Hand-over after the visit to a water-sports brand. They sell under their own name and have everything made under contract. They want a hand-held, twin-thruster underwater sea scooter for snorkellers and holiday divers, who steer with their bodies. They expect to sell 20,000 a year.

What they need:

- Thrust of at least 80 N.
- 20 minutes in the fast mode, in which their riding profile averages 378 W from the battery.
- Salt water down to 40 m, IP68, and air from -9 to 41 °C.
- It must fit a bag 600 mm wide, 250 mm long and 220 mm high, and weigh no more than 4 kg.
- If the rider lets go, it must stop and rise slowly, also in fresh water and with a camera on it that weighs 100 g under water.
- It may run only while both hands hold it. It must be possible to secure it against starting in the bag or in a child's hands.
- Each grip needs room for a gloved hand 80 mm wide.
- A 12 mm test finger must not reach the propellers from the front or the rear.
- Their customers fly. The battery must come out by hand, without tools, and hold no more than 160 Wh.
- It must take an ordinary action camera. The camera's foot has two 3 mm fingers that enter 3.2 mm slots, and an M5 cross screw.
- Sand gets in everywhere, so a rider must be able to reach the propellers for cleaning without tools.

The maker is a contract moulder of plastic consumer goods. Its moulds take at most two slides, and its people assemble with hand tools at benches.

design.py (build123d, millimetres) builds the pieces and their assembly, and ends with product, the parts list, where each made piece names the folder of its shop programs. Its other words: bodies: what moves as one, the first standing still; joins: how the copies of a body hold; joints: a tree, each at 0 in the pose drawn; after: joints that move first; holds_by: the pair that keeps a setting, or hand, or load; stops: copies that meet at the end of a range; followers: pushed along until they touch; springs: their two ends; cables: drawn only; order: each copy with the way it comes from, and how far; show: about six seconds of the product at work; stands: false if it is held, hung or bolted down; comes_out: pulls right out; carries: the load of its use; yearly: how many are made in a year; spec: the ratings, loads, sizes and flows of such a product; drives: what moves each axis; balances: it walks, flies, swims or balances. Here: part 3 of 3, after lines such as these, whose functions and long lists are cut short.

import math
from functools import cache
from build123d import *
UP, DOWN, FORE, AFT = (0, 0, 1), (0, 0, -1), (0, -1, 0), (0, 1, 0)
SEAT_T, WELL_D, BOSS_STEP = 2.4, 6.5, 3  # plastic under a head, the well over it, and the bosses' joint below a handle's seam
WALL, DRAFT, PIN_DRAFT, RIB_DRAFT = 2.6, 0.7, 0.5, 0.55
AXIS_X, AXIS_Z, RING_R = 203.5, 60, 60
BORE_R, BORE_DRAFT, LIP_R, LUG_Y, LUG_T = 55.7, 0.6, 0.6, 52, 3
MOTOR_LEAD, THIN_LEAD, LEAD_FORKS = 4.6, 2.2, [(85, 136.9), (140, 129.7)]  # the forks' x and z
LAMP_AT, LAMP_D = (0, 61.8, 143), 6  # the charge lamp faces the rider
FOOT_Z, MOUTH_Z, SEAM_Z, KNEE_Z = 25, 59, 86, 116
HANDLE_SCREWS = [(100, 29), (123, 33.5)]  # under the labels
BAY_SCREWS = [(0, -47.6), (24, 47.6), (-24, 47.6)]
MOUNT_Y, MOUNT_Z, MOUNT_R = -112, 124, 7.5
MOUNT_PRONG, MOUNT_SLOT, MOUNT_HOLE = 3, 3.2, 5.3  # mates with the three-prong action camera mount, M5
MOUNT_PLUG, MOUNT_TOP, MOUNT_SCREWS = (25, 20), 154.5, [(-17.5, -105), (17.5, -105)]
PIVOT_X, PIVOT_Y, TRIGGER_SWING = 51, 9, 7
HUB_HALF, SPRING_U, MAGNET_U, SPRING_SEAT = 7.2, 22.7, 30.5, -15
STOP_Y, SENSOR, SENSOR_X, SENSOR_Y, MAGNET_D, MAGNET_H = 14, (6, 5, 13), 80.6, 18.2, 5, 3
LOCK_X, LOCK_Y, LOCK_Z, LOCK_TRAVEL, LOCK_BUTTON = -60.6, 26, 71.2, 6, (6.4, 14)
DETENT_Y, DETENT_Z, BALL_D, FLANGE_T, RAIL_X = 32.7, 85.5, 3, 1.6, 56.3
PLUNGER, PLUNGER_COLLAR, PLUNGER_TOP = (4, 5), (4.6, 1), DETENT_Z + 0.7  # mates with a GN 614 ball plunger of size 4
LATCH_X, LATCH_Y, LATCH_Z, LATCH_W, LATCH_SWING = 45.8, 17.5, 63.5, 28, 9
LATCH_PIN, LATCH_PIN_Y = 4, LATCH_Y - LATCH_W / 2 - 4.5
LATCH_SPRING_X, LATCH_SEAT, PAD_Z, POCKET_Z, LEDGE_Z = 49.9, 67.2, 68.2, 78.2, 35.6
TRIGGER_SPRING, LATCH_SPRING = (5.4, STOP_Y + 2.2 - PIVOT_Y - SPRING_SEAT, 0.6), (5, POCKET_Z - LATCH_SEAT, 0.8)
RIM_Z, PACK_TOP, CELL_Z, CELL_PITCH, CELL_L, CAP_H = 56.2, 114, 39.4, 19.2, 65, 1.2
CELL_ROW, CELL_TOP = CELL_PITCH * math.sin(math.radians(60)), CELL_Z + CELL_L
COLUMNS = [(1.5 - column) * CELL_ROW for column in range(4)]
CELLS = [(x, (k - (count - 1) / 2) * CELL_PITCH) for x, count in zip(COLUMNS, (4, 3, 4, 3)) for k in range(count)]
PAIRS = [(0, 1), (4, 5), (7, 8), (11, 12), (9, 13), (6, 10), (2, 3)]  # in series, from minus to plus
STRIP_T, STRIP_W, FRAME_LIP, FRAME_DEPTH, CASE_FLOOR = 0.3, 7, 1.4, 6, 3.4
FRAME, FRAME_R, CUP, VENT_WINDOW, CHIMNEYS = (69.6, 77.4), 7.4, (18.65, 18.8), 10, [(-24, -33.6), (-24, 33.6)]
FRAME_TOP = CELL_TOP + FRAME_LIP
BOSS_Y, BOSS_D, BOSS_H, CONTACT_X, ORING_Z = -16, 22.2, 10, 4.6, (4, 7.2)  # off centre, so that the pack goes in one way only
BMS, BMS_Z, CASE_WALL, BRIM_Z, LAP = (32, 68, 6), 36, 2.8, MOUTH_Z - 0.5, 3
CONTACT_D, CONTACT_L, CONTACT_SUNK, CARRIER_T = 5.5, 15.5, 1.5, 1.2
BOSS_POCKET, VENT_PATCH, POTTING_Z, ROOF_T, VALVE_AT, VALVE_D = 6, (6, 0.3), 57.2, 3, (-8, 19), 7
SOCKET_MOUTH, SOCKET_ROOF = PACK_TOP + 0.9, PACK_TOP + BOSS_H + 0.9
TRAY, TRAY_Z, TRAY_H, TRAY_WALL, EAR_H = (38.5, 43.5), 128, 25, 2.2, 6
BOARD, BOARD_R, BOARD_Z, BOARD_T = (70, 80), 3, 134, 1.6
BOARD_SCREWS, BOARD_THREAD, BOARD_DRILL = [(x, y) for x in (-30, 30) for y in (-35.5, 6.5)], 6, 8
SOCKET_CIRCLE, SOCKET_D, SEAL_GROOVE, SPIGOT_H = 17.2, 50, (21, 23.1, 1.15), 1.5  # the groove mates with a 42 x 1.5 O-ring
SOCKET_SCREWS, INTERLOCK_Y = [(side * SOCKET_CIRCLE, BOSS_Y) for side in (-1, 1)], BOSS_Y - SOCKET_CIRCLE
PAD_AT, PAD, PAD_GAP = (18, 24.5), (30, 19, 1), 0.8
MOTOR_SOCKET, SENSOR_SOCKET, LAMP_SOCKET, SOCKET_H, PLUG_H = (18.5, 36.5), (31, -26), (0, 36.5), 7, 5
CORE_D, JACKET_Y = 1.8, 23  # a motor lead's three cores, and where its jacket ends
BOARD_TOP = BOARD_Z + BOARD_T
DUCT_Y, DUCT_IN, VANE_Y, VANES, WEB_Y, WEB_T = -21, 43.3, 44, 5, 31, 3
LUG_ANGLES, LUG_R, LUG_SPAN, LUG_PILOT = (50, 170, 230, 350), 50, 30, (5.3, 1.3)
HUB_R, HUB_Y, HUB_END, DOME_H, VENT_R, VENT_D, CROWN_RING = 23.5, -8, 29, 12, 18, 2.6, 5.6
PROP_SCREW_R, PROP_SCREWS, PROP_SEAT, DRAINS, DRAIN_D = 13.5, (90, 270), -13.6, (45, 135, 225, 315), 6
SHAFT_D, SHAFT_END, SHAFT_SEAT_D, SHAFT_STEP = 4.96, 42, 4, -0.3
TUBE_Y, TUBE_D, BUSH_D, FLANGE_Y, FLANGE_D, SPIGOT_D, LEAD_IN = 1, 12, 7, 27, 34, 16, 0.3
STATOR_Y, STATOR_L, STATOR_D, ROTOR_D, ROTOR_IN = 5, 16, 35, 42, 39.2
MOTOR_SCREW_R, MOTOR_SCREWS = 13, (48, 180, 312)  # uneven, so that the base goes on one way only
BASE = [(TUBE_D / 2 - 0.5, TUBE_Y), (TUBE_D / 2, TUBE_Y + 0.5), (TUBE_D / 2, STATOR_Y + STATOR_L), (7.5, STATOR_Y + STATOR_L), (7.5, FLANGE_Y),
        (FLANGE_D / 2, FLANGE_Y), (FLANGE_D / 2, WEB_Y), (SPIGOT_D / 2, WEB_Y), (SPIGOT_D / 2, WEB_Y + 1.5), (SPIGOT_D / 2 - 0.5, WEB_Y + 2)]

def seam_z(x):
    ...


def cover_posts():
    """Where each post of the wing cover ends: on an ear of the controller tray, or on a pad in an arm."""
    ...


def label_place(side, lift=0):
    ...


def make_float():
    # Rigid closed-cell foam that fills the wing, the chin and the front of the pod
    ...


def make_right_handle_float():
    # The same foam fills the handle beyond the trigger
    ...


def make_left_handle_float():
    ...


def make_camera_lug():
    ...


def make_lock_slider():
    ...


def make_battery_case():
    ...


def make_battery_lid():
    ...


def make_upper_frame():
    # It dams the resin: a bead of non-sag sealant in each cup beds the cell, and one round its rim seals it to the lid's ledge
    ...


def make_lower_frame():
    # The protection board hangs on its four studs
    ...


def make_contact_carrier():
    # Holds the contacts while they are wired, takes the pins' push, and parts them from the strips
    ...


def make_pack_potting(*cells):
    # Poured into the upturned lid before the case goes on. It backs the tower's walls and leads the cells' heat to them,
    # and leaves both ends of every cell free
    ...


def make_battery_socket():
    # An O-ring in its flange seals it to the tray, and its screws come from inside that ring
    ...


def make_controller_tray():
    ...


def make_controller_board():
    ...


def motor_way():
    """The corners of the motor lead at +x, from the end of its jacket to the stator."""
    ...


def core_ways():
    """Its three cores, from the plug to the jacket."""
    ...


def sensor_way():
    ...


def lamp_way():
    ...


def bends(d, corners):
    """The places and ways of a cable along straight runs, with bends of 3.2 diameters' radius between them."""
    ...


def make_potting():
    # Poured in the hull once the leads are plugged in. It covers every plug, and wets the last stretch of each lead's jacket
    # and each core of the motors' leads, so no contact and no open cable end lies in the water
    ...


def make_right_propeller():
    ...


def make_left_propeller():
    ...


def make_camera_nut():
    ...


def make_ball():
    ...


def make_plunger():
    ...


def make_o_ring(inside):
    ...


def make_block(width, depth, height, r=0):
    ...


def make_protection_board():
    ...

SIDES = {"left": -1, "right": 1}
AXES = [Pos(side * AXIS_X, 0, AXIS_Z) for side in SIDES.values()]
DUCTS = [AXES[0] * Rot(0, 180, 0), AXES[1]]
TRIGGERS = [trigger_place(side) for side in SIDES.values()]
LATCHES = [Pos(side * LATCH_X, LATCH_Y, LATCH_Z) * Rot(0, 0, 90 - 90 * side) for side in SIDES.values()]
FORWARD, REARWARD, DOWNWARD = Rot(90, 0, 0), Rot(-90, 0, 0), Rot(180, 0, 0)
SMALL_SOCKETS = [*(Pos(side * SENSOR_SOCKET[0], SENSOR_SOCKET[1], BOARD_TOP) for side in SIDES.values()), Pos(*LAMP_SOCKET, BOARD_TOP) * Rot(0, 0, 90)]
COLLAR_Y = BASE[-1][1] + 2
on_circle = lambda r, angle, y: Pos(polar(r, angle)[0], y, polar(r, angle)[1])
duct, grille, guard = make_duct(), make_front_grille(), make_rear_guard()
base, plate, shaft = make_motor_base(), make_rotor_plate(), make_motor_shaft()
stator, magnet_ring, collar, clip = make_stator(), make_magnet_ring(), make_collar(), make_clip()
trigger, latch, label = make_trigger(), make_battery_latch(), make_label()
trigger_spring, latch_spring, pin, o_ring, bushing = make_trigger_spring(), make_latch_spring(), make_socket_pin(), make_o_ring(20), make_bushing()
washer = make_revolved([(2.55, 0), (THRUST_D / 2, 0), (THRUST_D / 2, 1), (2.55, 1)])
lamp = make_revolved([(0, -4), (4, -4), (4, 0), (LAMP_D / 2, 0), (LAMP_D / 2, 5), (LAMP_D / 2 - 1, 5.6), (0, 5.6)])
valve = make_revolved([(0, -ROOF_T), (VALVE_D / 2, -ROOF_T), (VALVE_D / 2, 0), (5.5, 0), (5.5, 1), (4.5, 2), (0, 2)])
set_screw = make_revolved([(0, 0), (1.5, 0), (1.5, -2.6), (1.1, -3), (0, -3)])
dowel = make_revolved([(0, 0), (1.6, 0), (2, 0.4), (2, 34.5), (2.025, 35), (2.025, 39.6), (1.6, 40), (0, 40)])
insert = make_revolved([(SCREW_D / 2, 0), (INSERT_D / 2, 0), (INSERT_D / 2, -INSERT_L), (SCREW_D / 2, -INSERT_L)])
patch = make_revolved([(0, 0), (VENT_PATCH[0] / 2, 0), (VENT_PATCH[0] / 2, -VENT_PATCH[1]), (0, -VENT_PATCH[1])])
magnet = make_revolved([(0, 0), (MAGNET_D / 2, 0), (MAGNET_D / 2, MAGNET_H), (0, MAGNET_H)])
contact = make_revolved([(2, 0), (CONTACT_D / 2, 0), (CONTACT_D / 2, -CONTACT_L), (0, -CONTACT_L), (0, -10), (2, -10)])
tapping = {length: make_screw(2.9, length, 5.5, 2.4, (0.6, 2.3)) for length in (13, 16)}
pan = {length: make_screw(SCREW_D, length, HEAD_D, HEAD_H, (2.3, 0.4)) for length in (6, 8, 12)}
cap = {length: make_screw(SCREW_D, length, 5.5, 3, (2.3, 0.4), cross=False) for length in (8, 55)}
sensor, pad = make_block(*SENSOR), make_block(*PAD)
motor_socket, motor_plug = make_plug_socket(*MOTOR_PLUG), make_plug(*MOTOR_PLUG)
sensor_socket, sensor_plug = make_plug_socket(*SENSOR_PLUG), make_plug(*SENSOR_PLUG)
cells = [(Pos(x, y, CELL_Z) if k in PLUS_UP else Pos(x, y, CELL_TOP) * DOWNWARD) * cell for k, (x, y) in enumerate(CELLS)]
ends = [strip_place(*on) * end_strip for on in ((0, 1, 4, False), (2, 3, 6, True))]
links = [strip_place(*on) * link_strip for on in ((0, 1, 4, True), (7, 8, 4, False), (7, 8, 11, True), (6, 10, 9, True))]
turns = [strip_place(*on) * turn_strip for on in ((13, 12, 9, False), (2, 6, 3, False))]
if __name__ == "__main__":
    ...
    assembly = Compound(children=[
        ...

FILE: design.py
        make_float(),  # Float-1
        make_left_handle_float(),  # Left handle float-1
        make_right_handle_float(),  # Right handle float-1
        make_camera_lug(),  # Camera lug-1
        Pos(-1.5 * MOUNT_PRONG - MOUNT_SLOT - 0.3, MOUNT_Y, MOUNT_Z) * Rot(0, -90, 0) * Rot(0, 0, 90) * make_camera_nut(),  # Camera nut-1
        *[Pos(x, y, MOUNT_TOP + SEAT_T) * tapping[13] for x, y in MOUNT_SCREWS],  # Lug screw
        *[Pos(side * x, y, seam_z(x) - BOSS_STEP - SEAT_T) * DOWNWARD * tapping[13] for side in SIDES.values() for x, y in HANDLE_SCREWS],  # Handle screw
        *[Pos(x, y, SEAM_Z - SEAT_T) * DOWNWARD * cap[55] for x, y in BAY_SCREWS],  # Bay screw
        *[Pos(x, y, z - WALL) * DOWNWARD * cap[8] for x, y, z in cover_posts()[len(BAY_SCREWS):]],  # Wing screw

        *[Pos(at) * DOWNWARD * insert for at in cover_posts()],  # Cover insert
        label_place(-1) * label,  # Rating label-1
        label_place(1) * label,  # Warning label-1
        *[place * trigger for place in TRIGGERS],  # Trigger
        *[place * Pos(MAGNET_U, 0, 0) * FORWARD * magnet for place in TRIGGERS],  # Trigger magnet
        *[place * Pos(SPRING_U, SPRING_SEAT, 0) * REARWARD * trigger_spring for place in TRIGGERS],  # Trigger spring
        *[Pos(side * SENSOR_X, SENSOR_Y, seam_z(SENSOR_X) - SENSOR[2] / 2) * sensor for side in SIDES.values()],  # Hall sensor
        Pos(LAMP_AT) * REARWARD * lamp,  # Charge lamp-1
        Pos(LOCK_X, LOCK_Y, LOCK_Z) * make_lock_slider(),  # Lock slider-1
        Pos(LOCK_X, DETENT_Y, PLUNGER_TOP) * make_plunger(),  # Detent plunger-1
        Pos(LOCK_X, DETENT_Y, DETENT_Z) * make_ball(),  # Detent ball-1
        *[place * latch for place in LATCHES],  # Battery latch
        *[Pos(side * LATCH_X, LATCH_PIN_Y, LATCH_Z) * REARWARD * dowel for side in SIDES.values()],  # Latch pin
        *[Pos(side * LATCH_SPRING_X, LATCH_Y, LATCH_SEAT) * latch_spring for side in SIDES.values()],  # Latch spring
        make_battery_case(),  # Battery case-1
        make_battery_lid(),  # Battery lid-1
        *cells,  # Cell
        make_lower_frame(),  # Lower cell frame-1
        make_upper_frame(),  # Upper cell frame-1
        *ends,  # End strip
        *links,  # Link strip
        *turns,  # Turn strip
        Pos(0, 0, BMS_Z) * make_protection_board(),  # Protection board-1
        Pos(0, INTERLOCK_Y, FRAME_TOP) * make_block(5, 4, 4.8),  # Interlock switch-1
        make_pack_potting(*cells),  # Pack potting-1
        make_contact_carrier(),  # Contact carrier-1
        Pos(*VALVE_AT, PACK_TOP) * valve,  # Relief valve-1
        *[Pos(side * CONTACT_X, BOSS_Y, PACK_TOP + BOSS_H - CONTACT_SUNK) * contact for side in SIDES.values()],  # Battery contact
        *[Pos(0, BOSS_Y, PACK_TOP + z) * o_ring for z in ORING_Z],  # Contact O-ring
        Pos(0, BOSS_Y + BOSS_POCKET, PACK_TOP + BOSS_H) * patch,  # Vent patch-1
        make_controller_tray(),  # Controller tray-1
        Pos(0, BOSS_Y, 0) * make_battery_socket(),  # Battery socket-1
        *[Pos(side * CONTACT_X, BOSS_Y, BOARD_Z - 2) * pin for side in SIDES.values()],  # Socket pin
        Pos(0, BOSS_Y, TRAY_Z - SEAL_GROOVE[2] / 2) * make_o_ring(42),  # Socket O-ring-1
        Pos(0, INTERLOCK_Y, SOCKET_MOUTH) * magnet,  # Interlock magnet-1
        *[Pos(x, y, TRAY_Z + TRAY_WALL) * tapping[13] for x, y in SOCKET_SCREWS],  # Socket screw
        Pos(0, 0, BOARD_Z) * make_controller_board(),  # Controller board-1
        *[Pos(x, y, BOARD_TOP) * pan[6] for x, y in BOARD_SCREWS],  # Board screw
        *[Pos(side * PAD_AT[0], PAD_AT[1], BOARD_Z - PAD[2]) * pad for side in SIDES.values()],  # Thermal pad
        *[Pos(side * MOTOR_SOCKET[0], MOTOR_SOCKET[1], BOARD_TOP) * motor_socket for side in SIDES.values()],  # Motor socket
        *[Pos(side * MOTOR_SOCKET[0], MOTOR_SOCKET[1], BOARD_TOP + SOCKET_H) * motor_plug for side in SIDES.values()],  # Motor plug
        *[place * sensor_socket for place in SMALL_SOCKETS],  # Sensor socket
        *[place * Pos(0, 0, SOCKET_H) * sensor_plug for place in SMALL_SOCKETS],  # Sensor plug
        make_potting(),  # Potting resin-1
        *[place * duct for place in DUCTS],  # Duct
        *[place * grille for place in DUCTS],  # Front grille
        *[place * guard for place in DUCTS],  # Rear guard
        *[place * on_circle(LUG_R, a, LUG_Y + LUG_T + WALL) * REARWARD * tapping[16] for place in AXES for a in LUG_ANGLES],  # Duct screw
        *[place * base for place in DUCTS],  # Motor base
        *[place * on_circle(MOTOR_SCREW_R, a, WEB_Y + WEB_T) * REARWARD * pan[8] for place in DUCTS for a in MOTOR_SCREWS],  # Motor screw
        *[place * stator for place in DUCTS],  # Stator
        *[place * end * bushing for place in AXES for end in (Pos(0, TUBE_Y, 0) * FORWARD, Pos(0, BASE[-1][1], 0) * REARWARD)],  # Bushing
        *[place * plate for place in AXES],  # Rotor plate
        *[place * magnet_ring for place in AXES],  # Magnet rotor
        *[place * shaft for place in AXES],  # Motor shaft
        *[place * Pos(0, HUB_Y, 0) * FORWARD * clip for place in AXES],  # Shaft clip
        *[place * Pos(0, COLLAR_Y - 1, 0) * REARWARD * washer for place in AXES],  # Thrust washer
        *[place * Pos(0, COLLAR_Y, 0) * collar for place in AXES],  # Shaft collar
        *[place * Pos(0, COLLAR_Y + 3, SHAFT_D / 2 + 3) * set_screw for place in AXES],  # Set screw
        AXES[0] * make_left_propeller(),  # Left propeller-1
        AXES[1] * make_right_propeller(),  # Right propeller-1
        *[place * on_circle(PROP_SCREW_R, a, PROP_SEAT) * FORWARD * pan[12] for place in AXES for a in PROP_SCREWS],  # Propeller screw with thread lock
    ])


# ---- The product
def copies(name, first, last=None):
    return [f"{name}-{k}" for k in (range(1, first + 1) if last is None else range(first, last + 1))]


def lead(body, d, finish, corners):
    return {"d": d, "finish": finish, "through": [[body, list(at), list(way)] for at, way in bends(d, corners)]}


def hull_leads():
    paired = [(MOTOR_LEAD, motor_way()), *((CORE_D, way) for way in core_ways()), (THIN_LEAD, sensor_way())]
    return [*(lead("hull", d, "black rubber", [(side * x, y, z) for x, y, z in way]) for d, way in paired for side in SIDES.values()),
            lead("hull", THIN_LEAD, "black rubber", lamp_way())]


def pack_wires():
    """Both ends of each lie on the cell block, and are soldered in the open."""
    under, over, high, lane, board = CELL_Z - STRIP_T, CELL_TOP + STRIP_T, PACK_TOP - ROOF_T - 1.6, CELL_ROW, BMS_Z - 1.6
    (x, front), (_, rear), edge = *CHIMNEYS, BMS[0] / 2 - 3
    to_board = lambda k, r: [(*CELLS[k], under - r), (math.copysign(21, CELLS[k][0]), CELLS[k][1], board - r),
                             (math.copysign(edge, CELLS[k][0]), CELLS[k][1], board - r)]
    down = lambda dx, y, z=high - 1.5: [(x + dx, y, z), (x + dx, y, board - 0.6), (-edge, math.copysign(BMS[1] / 2 - 0.8, y), board - 0.6)]
    power = [("red", [(COLUMNS[0] + 1, CELLS[2][1] + 2, over + 1.3), (lane, 3, high), (lane, BOSS_Y, high), (CONTACT_X + CONTACT_D / 2, BOSS_Y, high)]),
             ("black", to_board(1, 1.3)),
             ("black", [(-CONTACT_X - CONTACT_D / 2, BOSS_Y, high), (-15, BOSS_Y, high), (x, front + 0.6, high), (x, front + 0.6, board - 1.3),
                        (-edge, front + 2.2, board - 1.3)])]
    thin = [[(*CELLS[0], over + 0.6), (COLUMNS[0] - 3, -35.8, high - 1.5), *down(1.2, front - 2.2)],
            [(*CELLS[11], over + 0.6), (x - 2.4, -25, high - 1.5), *down(-2.4, front + 0.3)],
            [(-2.5, INTERLOCK_Y, high), *down(-1.2, front - 2.2, high)],
            [(*CELLS[13], over + 0.6), (x - 1, 25, high - 1.5), *down(-1, rear - 1)],
            [(*CELLS[3], over + 0.6), (COLUMNS[0] - 3, 35, high - 1.5), *down(1, rear + 1)],
            to_board(2, 0.6), to_board(12, 0.6), [(*CELLS[7], under - 0.6), (CELLS[7][0], 1 - BMS[1] / 2, BMS_Z + 0.6)]]
    return [*(lead("battery", 2.6, f"{colour} rubber", corners) for colour, corners in power),
            *(lead("battery", 1.2, "white plastic", corners) for corners in thin)]


def made(folder, material, finish, **more):
    return {"folder": folder, "material": material, "finish": finish, **more}


def unit(name, material, finish, grams, **more):
    return {"bought": name, "material": material, "finish": finish, "grams": grams, **more}


def stainless(name):
    return {"bought": name, "material": "stainless steel 316", "finish": "stainless steel"}


def put(names, way=None, travel=None, **more):
    return {"put": [names] if isinstance(names, str) else names, **({"from": list(way), "travel": travel} if way else {}), **more}


def thruster_steps(k, hand):
    return [
        {"group": f"{hand} rotor", "steps": [
            put(f"Rotor plate-{k}"), put(f"Motor shaft-{k}", AFT, 15), put(f"Shaft clip-{k}", (-1, 0, 0), 8), put(f"Magnet rotor-{k}", AFT, 55)]},
        {"group": f"{hand} motor", "steps": [
            put(f"Motor base-{k}"), put(f"Stator-{k}", FORE, 30), put(f"Bushing-{2 * k - 1}", FORE, 12), put(f"Bushing-{2 * k}", AFT, 12),
            put(f"@{hand} rotor", FORE, 50),
            put(f"Thrust washer-{k}", AFT, 12), put(f"Shaft collar-{k}", AFT, 12), put(f"Set screw-{k}", UP, 8)]},
        {"group": f"{hand} thruster", "steps": [
            put(f"Duct-{k}"), put(f"@{hand} motor", FORE, 70), put(copies("Motor screw", 3 * k - 2, 3 * k), AFT, 30),
            put(f"{hand.title()} propeller-1", FORE, 55),
            put(copies("Propeller screw with thread lock", 2 * k - 1, 2 * k), FORE, 25), put(f"Front grille-{k}", FORE, 20)]}]


GREEN, BLACK, STEEL = "#c8f72d plastic", "black plastic", "stainless steel"
MOTOR = "frameless brushless outer-rotor motor 3516, 25.2 V 300 W 200 rpm/V, epoxy-sealed, 12 poles"
BALL_PLUNGER = "press-fit spring plunger GN 614, 4 x 5 with a 3 mm ball, stroke 0.8, 2.5 to 6 N, stainless"
HANDS = [(k + 1, hand, side) for k, (hand, side) in enumerate(SIDES.items())]
PACK = ["Battery case-1", "Battery lid-1", "Protection board-1", "Pack potting-1", *copies("Cell", len(CELLS)),
        "Lower cell frame-1", "Upper cell frame-1", *copies("End strip", 2), *copies("Link strip", 4), *copies("Turn strip", 2),
        "Contact carrier-1", *copies("Battery contact", 2), *copies("Contact O-ring", 2), "Vent patch-1", "Relief valve-1", "Interlock switch-1"]
STRIP_CELLS = {"End strip-1": [0], "Link strip-1": [0, 1], "Link strip-2": [1, 2], "Link strip-3": [2, 3], "Turn strip-1": [3, 4],
               "Link strip-4": [4, 5], "Turn strip-2": [5, 6], "End strip-2": [6]}
TRIGGER_UP = [tuple(place.z_axis.direction * side) for place, side in zip(TRIGGERS, SIDES.values())]
on_trigger = lambda k, y: list((TRIGGERS[k - 1] * Pos(SPRING_U, y, 0)).position)
spin = lambda turns: {"left propeller": -360 * turns, "right propeller": 360 * turns}

product = {
    "name": "Twin-thruster underwater sea scooter",
    "yearly": 20000,
    "pieces": {
        "Main body": made("main_body", "ASA", GREEN),
        "Wing cover": made("wing_cover", "ASA", GREEN),
        "Pod cover": made("pod_cover", "ASA", GREEN),
        "Camera lug": made("camera_lug", "ASA", GREEN),
        "Float": made("float", "foam", "white plastic"),
        "Left handle float": made("left_handle_float", "foam", "white plastic"),
        "Right handle float": made("right_handle_float", "foam", "white plastic"),
        "Rating label": made("label", "PET", BLACK),
        "Warning label": made("label", "PET", "yellow plastic"),
        "Trigger": made("trigger", "PBT-GF30", BLACK),
        "Lock slider": made("lock_slider", "acetal (POM)", "red plastic"),
        "Battery latch": made("battery_latch", "PBT-GF30", BLACK),
        "Trigger spring": made("trigger_spring", "stainless steel 316", STEEL),
        "Latch spring": made("latch_spring", "stainless steel 316", STEEL),
        "Battery case": made("battery_case", "PC-ABS V0", BLACK),
        "Battery lid": made("battery_lid", "PC-ABS V0", BLACK),
        "Lower cell frame": made("lower_frame", "PC-ABS V0", BLACK),
        "Upper cell frame": made("upper_frame", "PC-ABS V0", BLACK),
        "Contact carrier": made("contact_carrier", "PC-ABS V0", BLACK),
        "End strip": made("end_strip", "copper", "copper"),
        "Link strip": made("link_strip", "copper", "copper"),
        "Turn strip": made("turn_strip", "copper", "copper"),
        "Controller tray": made("controller_tray", "aluminium A380", "black paint"),
        "Controller board": made("controller_board", "FR4", "green plastic"),
        "Battery socket": made("battery_socket", "PBT-GF30", BLACK),
        "Socket pin": made("socket_pin", "brass C360", "gold"),
        "Duct": made("duct", "PBT-GF30", BLACK),
        "Front grille": made("front_grille", "PC", BLACK),
        "Rear guard": made("rear_guard", "PC", BLACK),
        "Left propeller": made("left_propeller", "PBT-GF30", BLACK),
        "Right propeller": made("right_propeller", "PBT-GF30", BLACK),
        "Motor base": made("motor_base", "aluminium 6061-T6", "black anodised aluminium"),
        "Rotor plate": made("rotor_plate", "aluminium 6061-T6", "black anodised aluminium"),
        "Motor shaft": made("motor_shaft", "stainless steel 316", STEEL),
        "Stator": unit(MOTOR, "electrical steel M270-35A", "dark green paint", 110),
        "Magnet rotor": unit(MOTOR, "stainless steel 430", "black paint", 85),
        "Bushing": unit("flanged plain bearing 5 x 7 x 7 of PPS, flange 15 with water grooves, for use under water", "acetal (POM)", "beige plastic", 0.4),
        "Shaft clip": stainless("DIN6799 3.2"),
        "Thrust washer": unit("ground thrust washer 5 x 15 x 1", "stainless steel 316", STEEL, 1.2),
        "Shaft collar": unit("shaft collar DIN 705 A 5", "stainless steel 316", STEEL, 2.7,
                             threads=[{"male": False, "d": 3, "pitch": 0.5, "from": [0, 3, 2.5], "to": [0, 3, 5]}]),
        "Set screw": stainless("ISO4026 M3x3"),
        "Propeller screw with thread lock": stainless("ISO7045 M3x12"),
        "Motor screw": stainless("ISO7045 M3x8"),
        "Socket screw": stainless("TAPPING 2.9x13"),
        "Board screw": stainless("ISO7045 M3x6"),
        "Bay screw": stainless("ISO4762 M3x55"),
        "Wing screw": stainless("ISO4762 M3x8"),
        "Cover insert": stainless("INSERT M3x6"),
        "Duct screw": stainless("TAPPING 2.9x16"),
        "Handle screw": stainless("TAPPING 2.9x13"),
        "Lug screw": stainless("TAPPING 2.9x13"),
        "Camera nut": {**stainless("DIN1587 M5"), "finish": "chrome"},
        "Latch pin": unit("knurled pin 4 x 40, knurl 4.25 x 5 at one end", "stainless steel 316", STEEL, 4),
        "Detent plunger": unit(BALL_PLUNGER, "stainless steel 316", STEEL, 0.3),
        "Detent ball": unit(BALL_PLUNGER, "stainless steel 316", STEEL, 0.1),
        "Charge lamp": unit("indicator lamp 6 mm, red and green LED 2 V 5 mA, IP68, with lead", "PC", "clear", 1),
        "Interlock magnet": {"bought": "MAGNET 5x3"},
        "Trigger magnet": {"bought": "MAGNET 5x3"},  # epoxy-coated neodymium
        "Hall sensor": unit("potted linear Hall sensor 3.3 V, IP68, with lead", "PBT-GF30", BLACK, 1.2),
        "Cell": unit("CELL 18650 lithium-ion 3.6 V 2.5 Ah 20 A", "steel DC01", "green plastic", 45),
        "Protection board": unit("battery protection board 7S 25.2 V 30 A with 40 A fuse, balancing, thermistor, soft start and switch input",
                                 "FR4", "green plastic", 28),
        "Interlock switch": unit("magnetic switch 5 V 10 mA, closes at 5 mT, with lead", "PBT-GF30", BLACK, 0.3),
        "Relief valve": unit("battery relief valve 7 mm, opens at 0.5 bar from inside, tight to 6 bar from outside", "PBT-GF30", BLACK, 0.5),
        "Battery contact": unit("4 mm lamella socket contact 40 A, gilded, closed end", "brass C360", "gold", 2.1),
        "Contact O-ring": {"bought": "ORING 20x1.5", "material": "rubber NBR"},
        "Socket O-ring": {"bought": "ORING 42x1.5", "material": "rubber NBR"},
        "Vent patch": unit("self-adhesive ePTFE watch vent 6 x 0.3 for a 1.5 mm hole, tight to 5 bar", "PET", "white plastic", 0.02),
        "Thermal pad": unit("thermal pad 30 x 19 x 1, 3 W/mK", "silicone", "grey rubber", 1.5),
        # Plugs and sockets are ordinary ones, and lie under the resin
        "Motor socket": unit("low 3-pole board socket 30 A, keyed", "PBT-GF30", BLACK, 1.2),
        "Motor plug": unit("3-pole angled plug 30 A, keyed", "PBT-GF30", BLACK, 2),
        "Sensor socket": unit("low 3-pole board socket 2 A, keyed", "PBT-GF30", BLACK, 0.4),
        "Sensor plug": unit("3-pole angled plug 2 A, keyed", "PBT-GF30", BLACK, 0.6),
        "Potting resin": unit("two-part polyurethane potting resin", "resin", "clear", 122),
        "Pack potting": unit("two-part heat-conducting potting resin, 0.8 W/mK, 1.5 g/cm3", "resin", "grey plastic", 102),
    },
    "bodies": {
        "hull": ["Main body-1"],
        **{f"{hand} rotor": [f"{hand.title()} propeller-1",
                             *(f"{name}-{k}" for name in ("Rotor plate", "Magnet rotor", "Motor shaft", "Shaft clip", "Thrust washer",
                                                          "Shaft collar", "Set screw")),
                             *copies("Propeller screw with thread lock", 2 * k - 1, 2 * k)] for k, hand, _ in HANDS},
        **{f"{hand} trigger": [f"Trigger-{k}", f"Trigger magnet-{k}"] for k, hand, _ in HANDS},
        **{f"{hand} latch": [f"Battery latch-{k}"] for k, hand, _ in HANDS},
        "lock": ["Lock slider-1", "Detent plunger-1"],
        "detent": ["Detent ball-1"],
        "battery": PACK,
    },
    "joins": [
        ["Float-1", "Wing cover-1", "glue"], ["Camera nut-1", "Camera lug-1", "glue"], ["Vent patch-1", "Battery lid-1", "glue"],
        *([f"{name}-1", "Pod cover-1", "glue"] for name in ("Rating label", "Warning label", "Left handle float", "Right handle float")),
        ["Charge lamp-1", "Main body-1", "glue"], ["Interlock magnet-1", "Battery socket-1", "glue"], ["Detent plunger-1", "Lock slider-1", "press"],
        ["Battery lid-1", "Battery case-1", "glue"], ["Relief valve-1", "Battery lid-1", "glue"],  # with epoxy, which seals them
        ["Protection board-1", "Lower cell frame-1", "glue"], ["Contact carrier-1", "Upper cell frame-1", "glue"],
        ["Interlock switch-1", "Upper cell frame-1", "glue"],
        ["Pack potting-1", "Battery lid-1", "glue"], ["Potting resin-1", "Controller tray-1", "glue"],  # each resin sticks to all that it wets
        # The sealant that makes the upper cell frame a tight dam
        *([name, "Upper cell frame-1", "glue"] for name in ("Battery lid-1", *copies("Cell", len(CELLS)))),
        # The strips are laser welded to the cells
        *([strip, f"Cell-{cell + 1}", "weld"] for strip, pairs in STRIP_CELLS.items() for p in pairs for cell in PAIRS[p]),
        *([f"{a}-{k}", f"{b}-{k}", how] for k in (1, 2) for a, b, how in (
            ("Stator", "Motor base", "glue"), ("Motor shaft", "Rotor plate", "press"), ("Magnet rotor", "Rotor plate", "glue"),
            ("Front grille", "Duct", "snap"), ("Trigger magnet", "Trigger", "glue"),
            ("Motor plug", "Motor socket", "press"))),  # the plugs latch
        *(join for k in (1, 2, 3) for join in ([f"Sensor plug-{k}", f"Sensor socket-{k}", "press"],
                                               [f"Sensor socket-{k}", "Controller board-1", "solder"])),
        *([f"{a}-{k}", f"{b}-1", how] for k in (1, 2) for a, b, how in (
            ("Hall sensor", "Pod cover", "glue"), ("Latch pin", "Pod cover", "press"), ("Battery contact", "Battery lid", "glue"),
            ("Socket pin", "Battery socket", "press"), ("Socket pin", "Controller board", "solder"),
            ("Motor socket", "Controller board", "solder"), ("Battery contact", "Contact carrier", "glue"))),
        *([f"Bushing-{k + 1}", f"Motor base-{k // 2 + 1}", "press"] for k in range(4)),
        *([insert, "Wing cover-1", "press"] for insert in copies("Cover insert", 5)),  # they are set hot
    ],
    "joints": [
        *({"name": f"{hand} propeller", "type": "hinge", "on": "hull", "moves": f"{hand} rotor", "at": [side * AXIS_X, STATOR_Y, AXIS_Z],
           "axis": AFT} for k, hand, side in HANDS),
        *({"name": f"{hand} trigger", "type": "hinge", "on": "hull", "moves": f"{hand} trigger", "at": list(TRIGGERS[k - 1].position),
           "axis": list(TRIGGERS[k - 1].z_axis.direction), "range": [0, TRIGGER_SWING]} for k, hand, side in HANDS),
        *({"name": f"{hand} latch", "type": "hinge", "on": "hull", "moves": f"{hand} latch", "at": [side * LATCH_X, LATCH_Y, LATCH_Z],
           "axis": [0, -side, 0], "range": [0, LATCH_SWING]} for k, hand, side in HANDS),
        {"name": "lock", "type": "slide", "on": "hull", "moves": "lock", "at": [LOCK_X, LOCK_Y, LOCK_Z], "axis": FORE, "range": [0, LOCK_TRAVEL],
         "holds_by": ["Detent ball-1", "Main body-1"]},
        {"name": "detent", "type": "slide", "on": "lock", "moves": "detent", "at": [LOCK_X, DETENT_Y, DETENT_Z], "axis": UP, "range": [-0.8, 0]},
        # Home, the two latches hold the pack; once they are lifted, the hand does
        {"name": "battery", "type": "slide", "on": "hull", "moves": "battery", "at": [0, 0, MOUTH_Z], "axis": DOWN,
         "range": [0, PACK_TOP + BOSS_H - MOUTH_Z + 5], "comes_out": True,
         "after": {"left latch": LATCH_SWING, "right latch": LATCH_SWING}, "holds_by": "hand"},
    ],
    "stops": [
        *({"joint": f"{hand} trigger", "at": at, "between": [f"Trigger-{k}", "Pod cover-1"]} for k, hand, _ in HANDS for at in (0, TRIGGER_SWING)),
        *({"joint": f"{hand} latch", "at": at, "between": [f"Battery latch-{k}", "Pod cover-1"]} for k, hand, _ in HANDS for at in (0, LATCH_SWING)),
        *({"joint": "lock", "at": at, "between": ["Lock slider-1", "Pod cover-1"]} for at in (0, LOCK_TRAVEL)),
    ],
    "followers": [{"joint": "detent", "between": ["Detent ball-1", "Main body-1"], "toward": 1}],
    "springs": [
        *({"copy": f"Trigger spring-{k}", "from": [f"{hand} trigger", on_trigger(k, SPRING_SEAT)],
           "to": ["hull", on_trigger(k, SPRING_SEAT + TRIGGER_SPRING[1])]} for k, hand, _ in HANDS),
        *({"copy": f"Latch spring-{k}", "from": [f"{hand} latch", [side * LATCH_SPRING_X, LATCH_Y, LATCH_SEAT]],
           "to": ["hull", [side * LATCH_SPRING_X, LATCH_Y, POCKET_Z]]} for k, hand, side in HANDS),
    ],
    "drives": [{"joint": f"{hand} propeller", "by": [f"Stator-{k}", f"Magnet rotor-{k}"], "rated": 0.65, "peak": 0.85, "speed": 3500 * 6,
                "brake": False} for k, hand, _ in HANDS],
    # Rails: 25.2 V, 24 A at most, from the 7S2P pack through its protection board, the two contacts and a 30 A fuse to both bridges;
    # 12 V, 0.1 A, from a step-down converter to the gate drivers; 3.3 V, 0.08 A, from a second one to controller, amplifiers, sensors and lamp.
    # The contacts are dead until the socket's magnet closes the interlock switch; the protection board then charges the capacitors softly.
    # At rest the controller shuts off the 12 V and feeds the sensors only in short pulses, which leaves about 0.4 mA.
    # Each motor hangs on a three-phase bridge by its three-core lead, 12 A and 16 at its peak. It has no sensor or brake:
    # the controller reads the back-EMF of all three phases, and the current both ways.
    # The charge lamp has a three-core lead to the third small socket: green, both, red as the pack empties; it blinks the speed mode.
    # The full 88 N take about 630 W from a full pack, and the controller holds the draw to 24 A; 378 W are the mean in the fast mode.
    # Each trigger's linear Hall sensor reaches an input by its own three-core lead. It reads 15 mT at rest, 17 against the lock and 62 pressed
    # (18, 21 and 39 with the plays and the magnet at their worst); the drive runs while both read over 30, so letting go, or a broken lead, stops it.
    "cables": [*hull_leads(), *pack_wires()],
    "order": [
        *(step for k, hand, _ in HANDS for step in thruster_steps(k, hand)),
        {"group": "socket", "steps": [put("Battery socket-1"), put(copies("Socket pin", 2), UP, 20), put("Interlock magnet-1", DOWN, 5),
                                      put("Socket O-ring-1", UP, 10)]},
        {"group": "board", "steps": [put("Controller board-1"), put(copies("Motor socket", 2) + copies("Sensor socket", 3), UP, 10)]},
        {"group": "controller", "steps": [
            put("Controller tray-1"), put("@socket", DOWN, 20), put(copies("Socket screw", 2), UP, 35), put(copies("Thermal pad", 2), UP, 20),
            put("@board", UP, 20), put(copies("Board screw", 4), UP, 25)]},
        *({"group": f"{hand} trigger", "steps": [put(f"Trigger-{k}"), put(f"Trigger magnet-{k}", AFT, 25), put(f"Trigger spring-{k}", AFT, 35)]}
          for k, hand, _ in HANDS),
        {"group": "lock", "steps": [put("Lock slider-1"), put(["Detent plunger-1", "Detent ball-1"], UP, 8)]},
        {"group": "pod cover", "steps": [
            put("Pod cover-1"), put(copies("Hall sensor", 2), UP, 20), put("@lock", UP, 25),
            put(["Left handle float-1", "Right handle float-1"], UP, 25),
            *(put(f"@{hand} trigger", TRIGGER_UP[k - 1], 25) for k, hand, _ in HANDS)]},
        {"group": "contacts", "steps": [put("Contact carrier-1"), put(copies("Battery contact", 2), UP, 8)]},
        # The cell block is wired and tested complete, before the lid and the case cover it
        {"group": "cells", "steps": [
            put("Lower cell frame-1"), *(put(cell, UP, 70) for cell in copies("Cell", len(CELLS))), put("Upper cell frame-1", UP, 40),
            put(["End strip-2", "Link strip-1", "Link strip-3", "Link strip-4"], UP, 10),
            put(["End strip-1", "Link strip-2", "Turn strip-1", "Turn strip-2"], DOWN, 10),
            put("Protection board-1", DOWN, 10), put(["@contacts", "Interlock switch-1"], UP, 10)]},
        # The relief valve goes in last: the resin has cured, and its hole has served for the leak test and to prove the gas's way open
        {"group": "battery", "steps": [
            put("@cells"), put("Battery lid-1", UP, 75), put("Pack potting-1", in_place="poured"), put("Battery case-1", DOWN, 35),
            put("Relief valve-1", UP, 8), put("Vent patch-1", UP, 5), put(copies("Contact O-ring", 2), UP, 10)]},
        {"group": "wing", "steps": [put("Wing cover-1"), put(copies("Cover insert", 5), DOWN, 10), put("Float-1", DOWN, 80)]},
        put("Main body-1"), put("Camera lug-1", UP, 45), put(copies("Lug screw", 2), UP, 20), put("Camera nut-1", (-1, 0, 0), 10),
        put("Charge lamp-1", FORE, 10),
        put(["@left thruster", "@right thruster"], FORE, 70), put(copies("Rear guard", 2), AFT, 30), put(copies("Duct screw", 8), AFT, 30),
        put("@pod cover", DOWN, 60), put(copies("Handle screw", 4), DOWN, 30), put(["Rating label-1", "Warning label-1"], DOWN, 5),
        put("@controller", UP, 45), put(copies("Motor plug", 2) + copies("Sensor plug", 3), UP, 20),
        put("Potting resin-1", in_place="poured"),
        put("@wing", UP, 100), put(copies("Bay screw", 3), DOWN, 85), put(copies("Wing screw", 2), DOWN, 15),
        put("@battery", DOWN, 100), put(copies("Latch spring", 2), DOWN, 20),
        *(put(f"Battery latch-{k}", path=[[0, 0, -5], [side * 15, 0, 0]]) for k, hand, side in HANDS), put(copies("Latch pin", 2), AFT, 65),
    ],
    "show": [
        {"move": {"left trigger": TRIGGER_SWING, "right trigger": TRIGGER_SWING}, "seconds": 0.5},
        {"move": spin(2), "seconds": 1.5, "steady": True},
        {"move": spin(8), "seconds": 2.5, "steady": True},
        {"move": {"left trigger": 0, "right trigger": 0, **spin(9)}, "seconds": 0.8},
        {"move": {"lock": LOCK_TRAVEL}, "seconds": 0.7},
    ],
    "stands": False,
    "balances": True,  # it swims, held by its rider
    "carries": [{"on": ["Pod cover-1"], "newtons": 88, "way": AFT}],
    "spec": {"size": [527, 213, 196], "grams": 3500, "volts": 25.2, "watts": 378, "run_hours": 0.33, "ip": 68, "depth_m": 40,
             "use": "held, outdoor, salt water", "celsius": [-9, 41], "rpm": 3500},
}
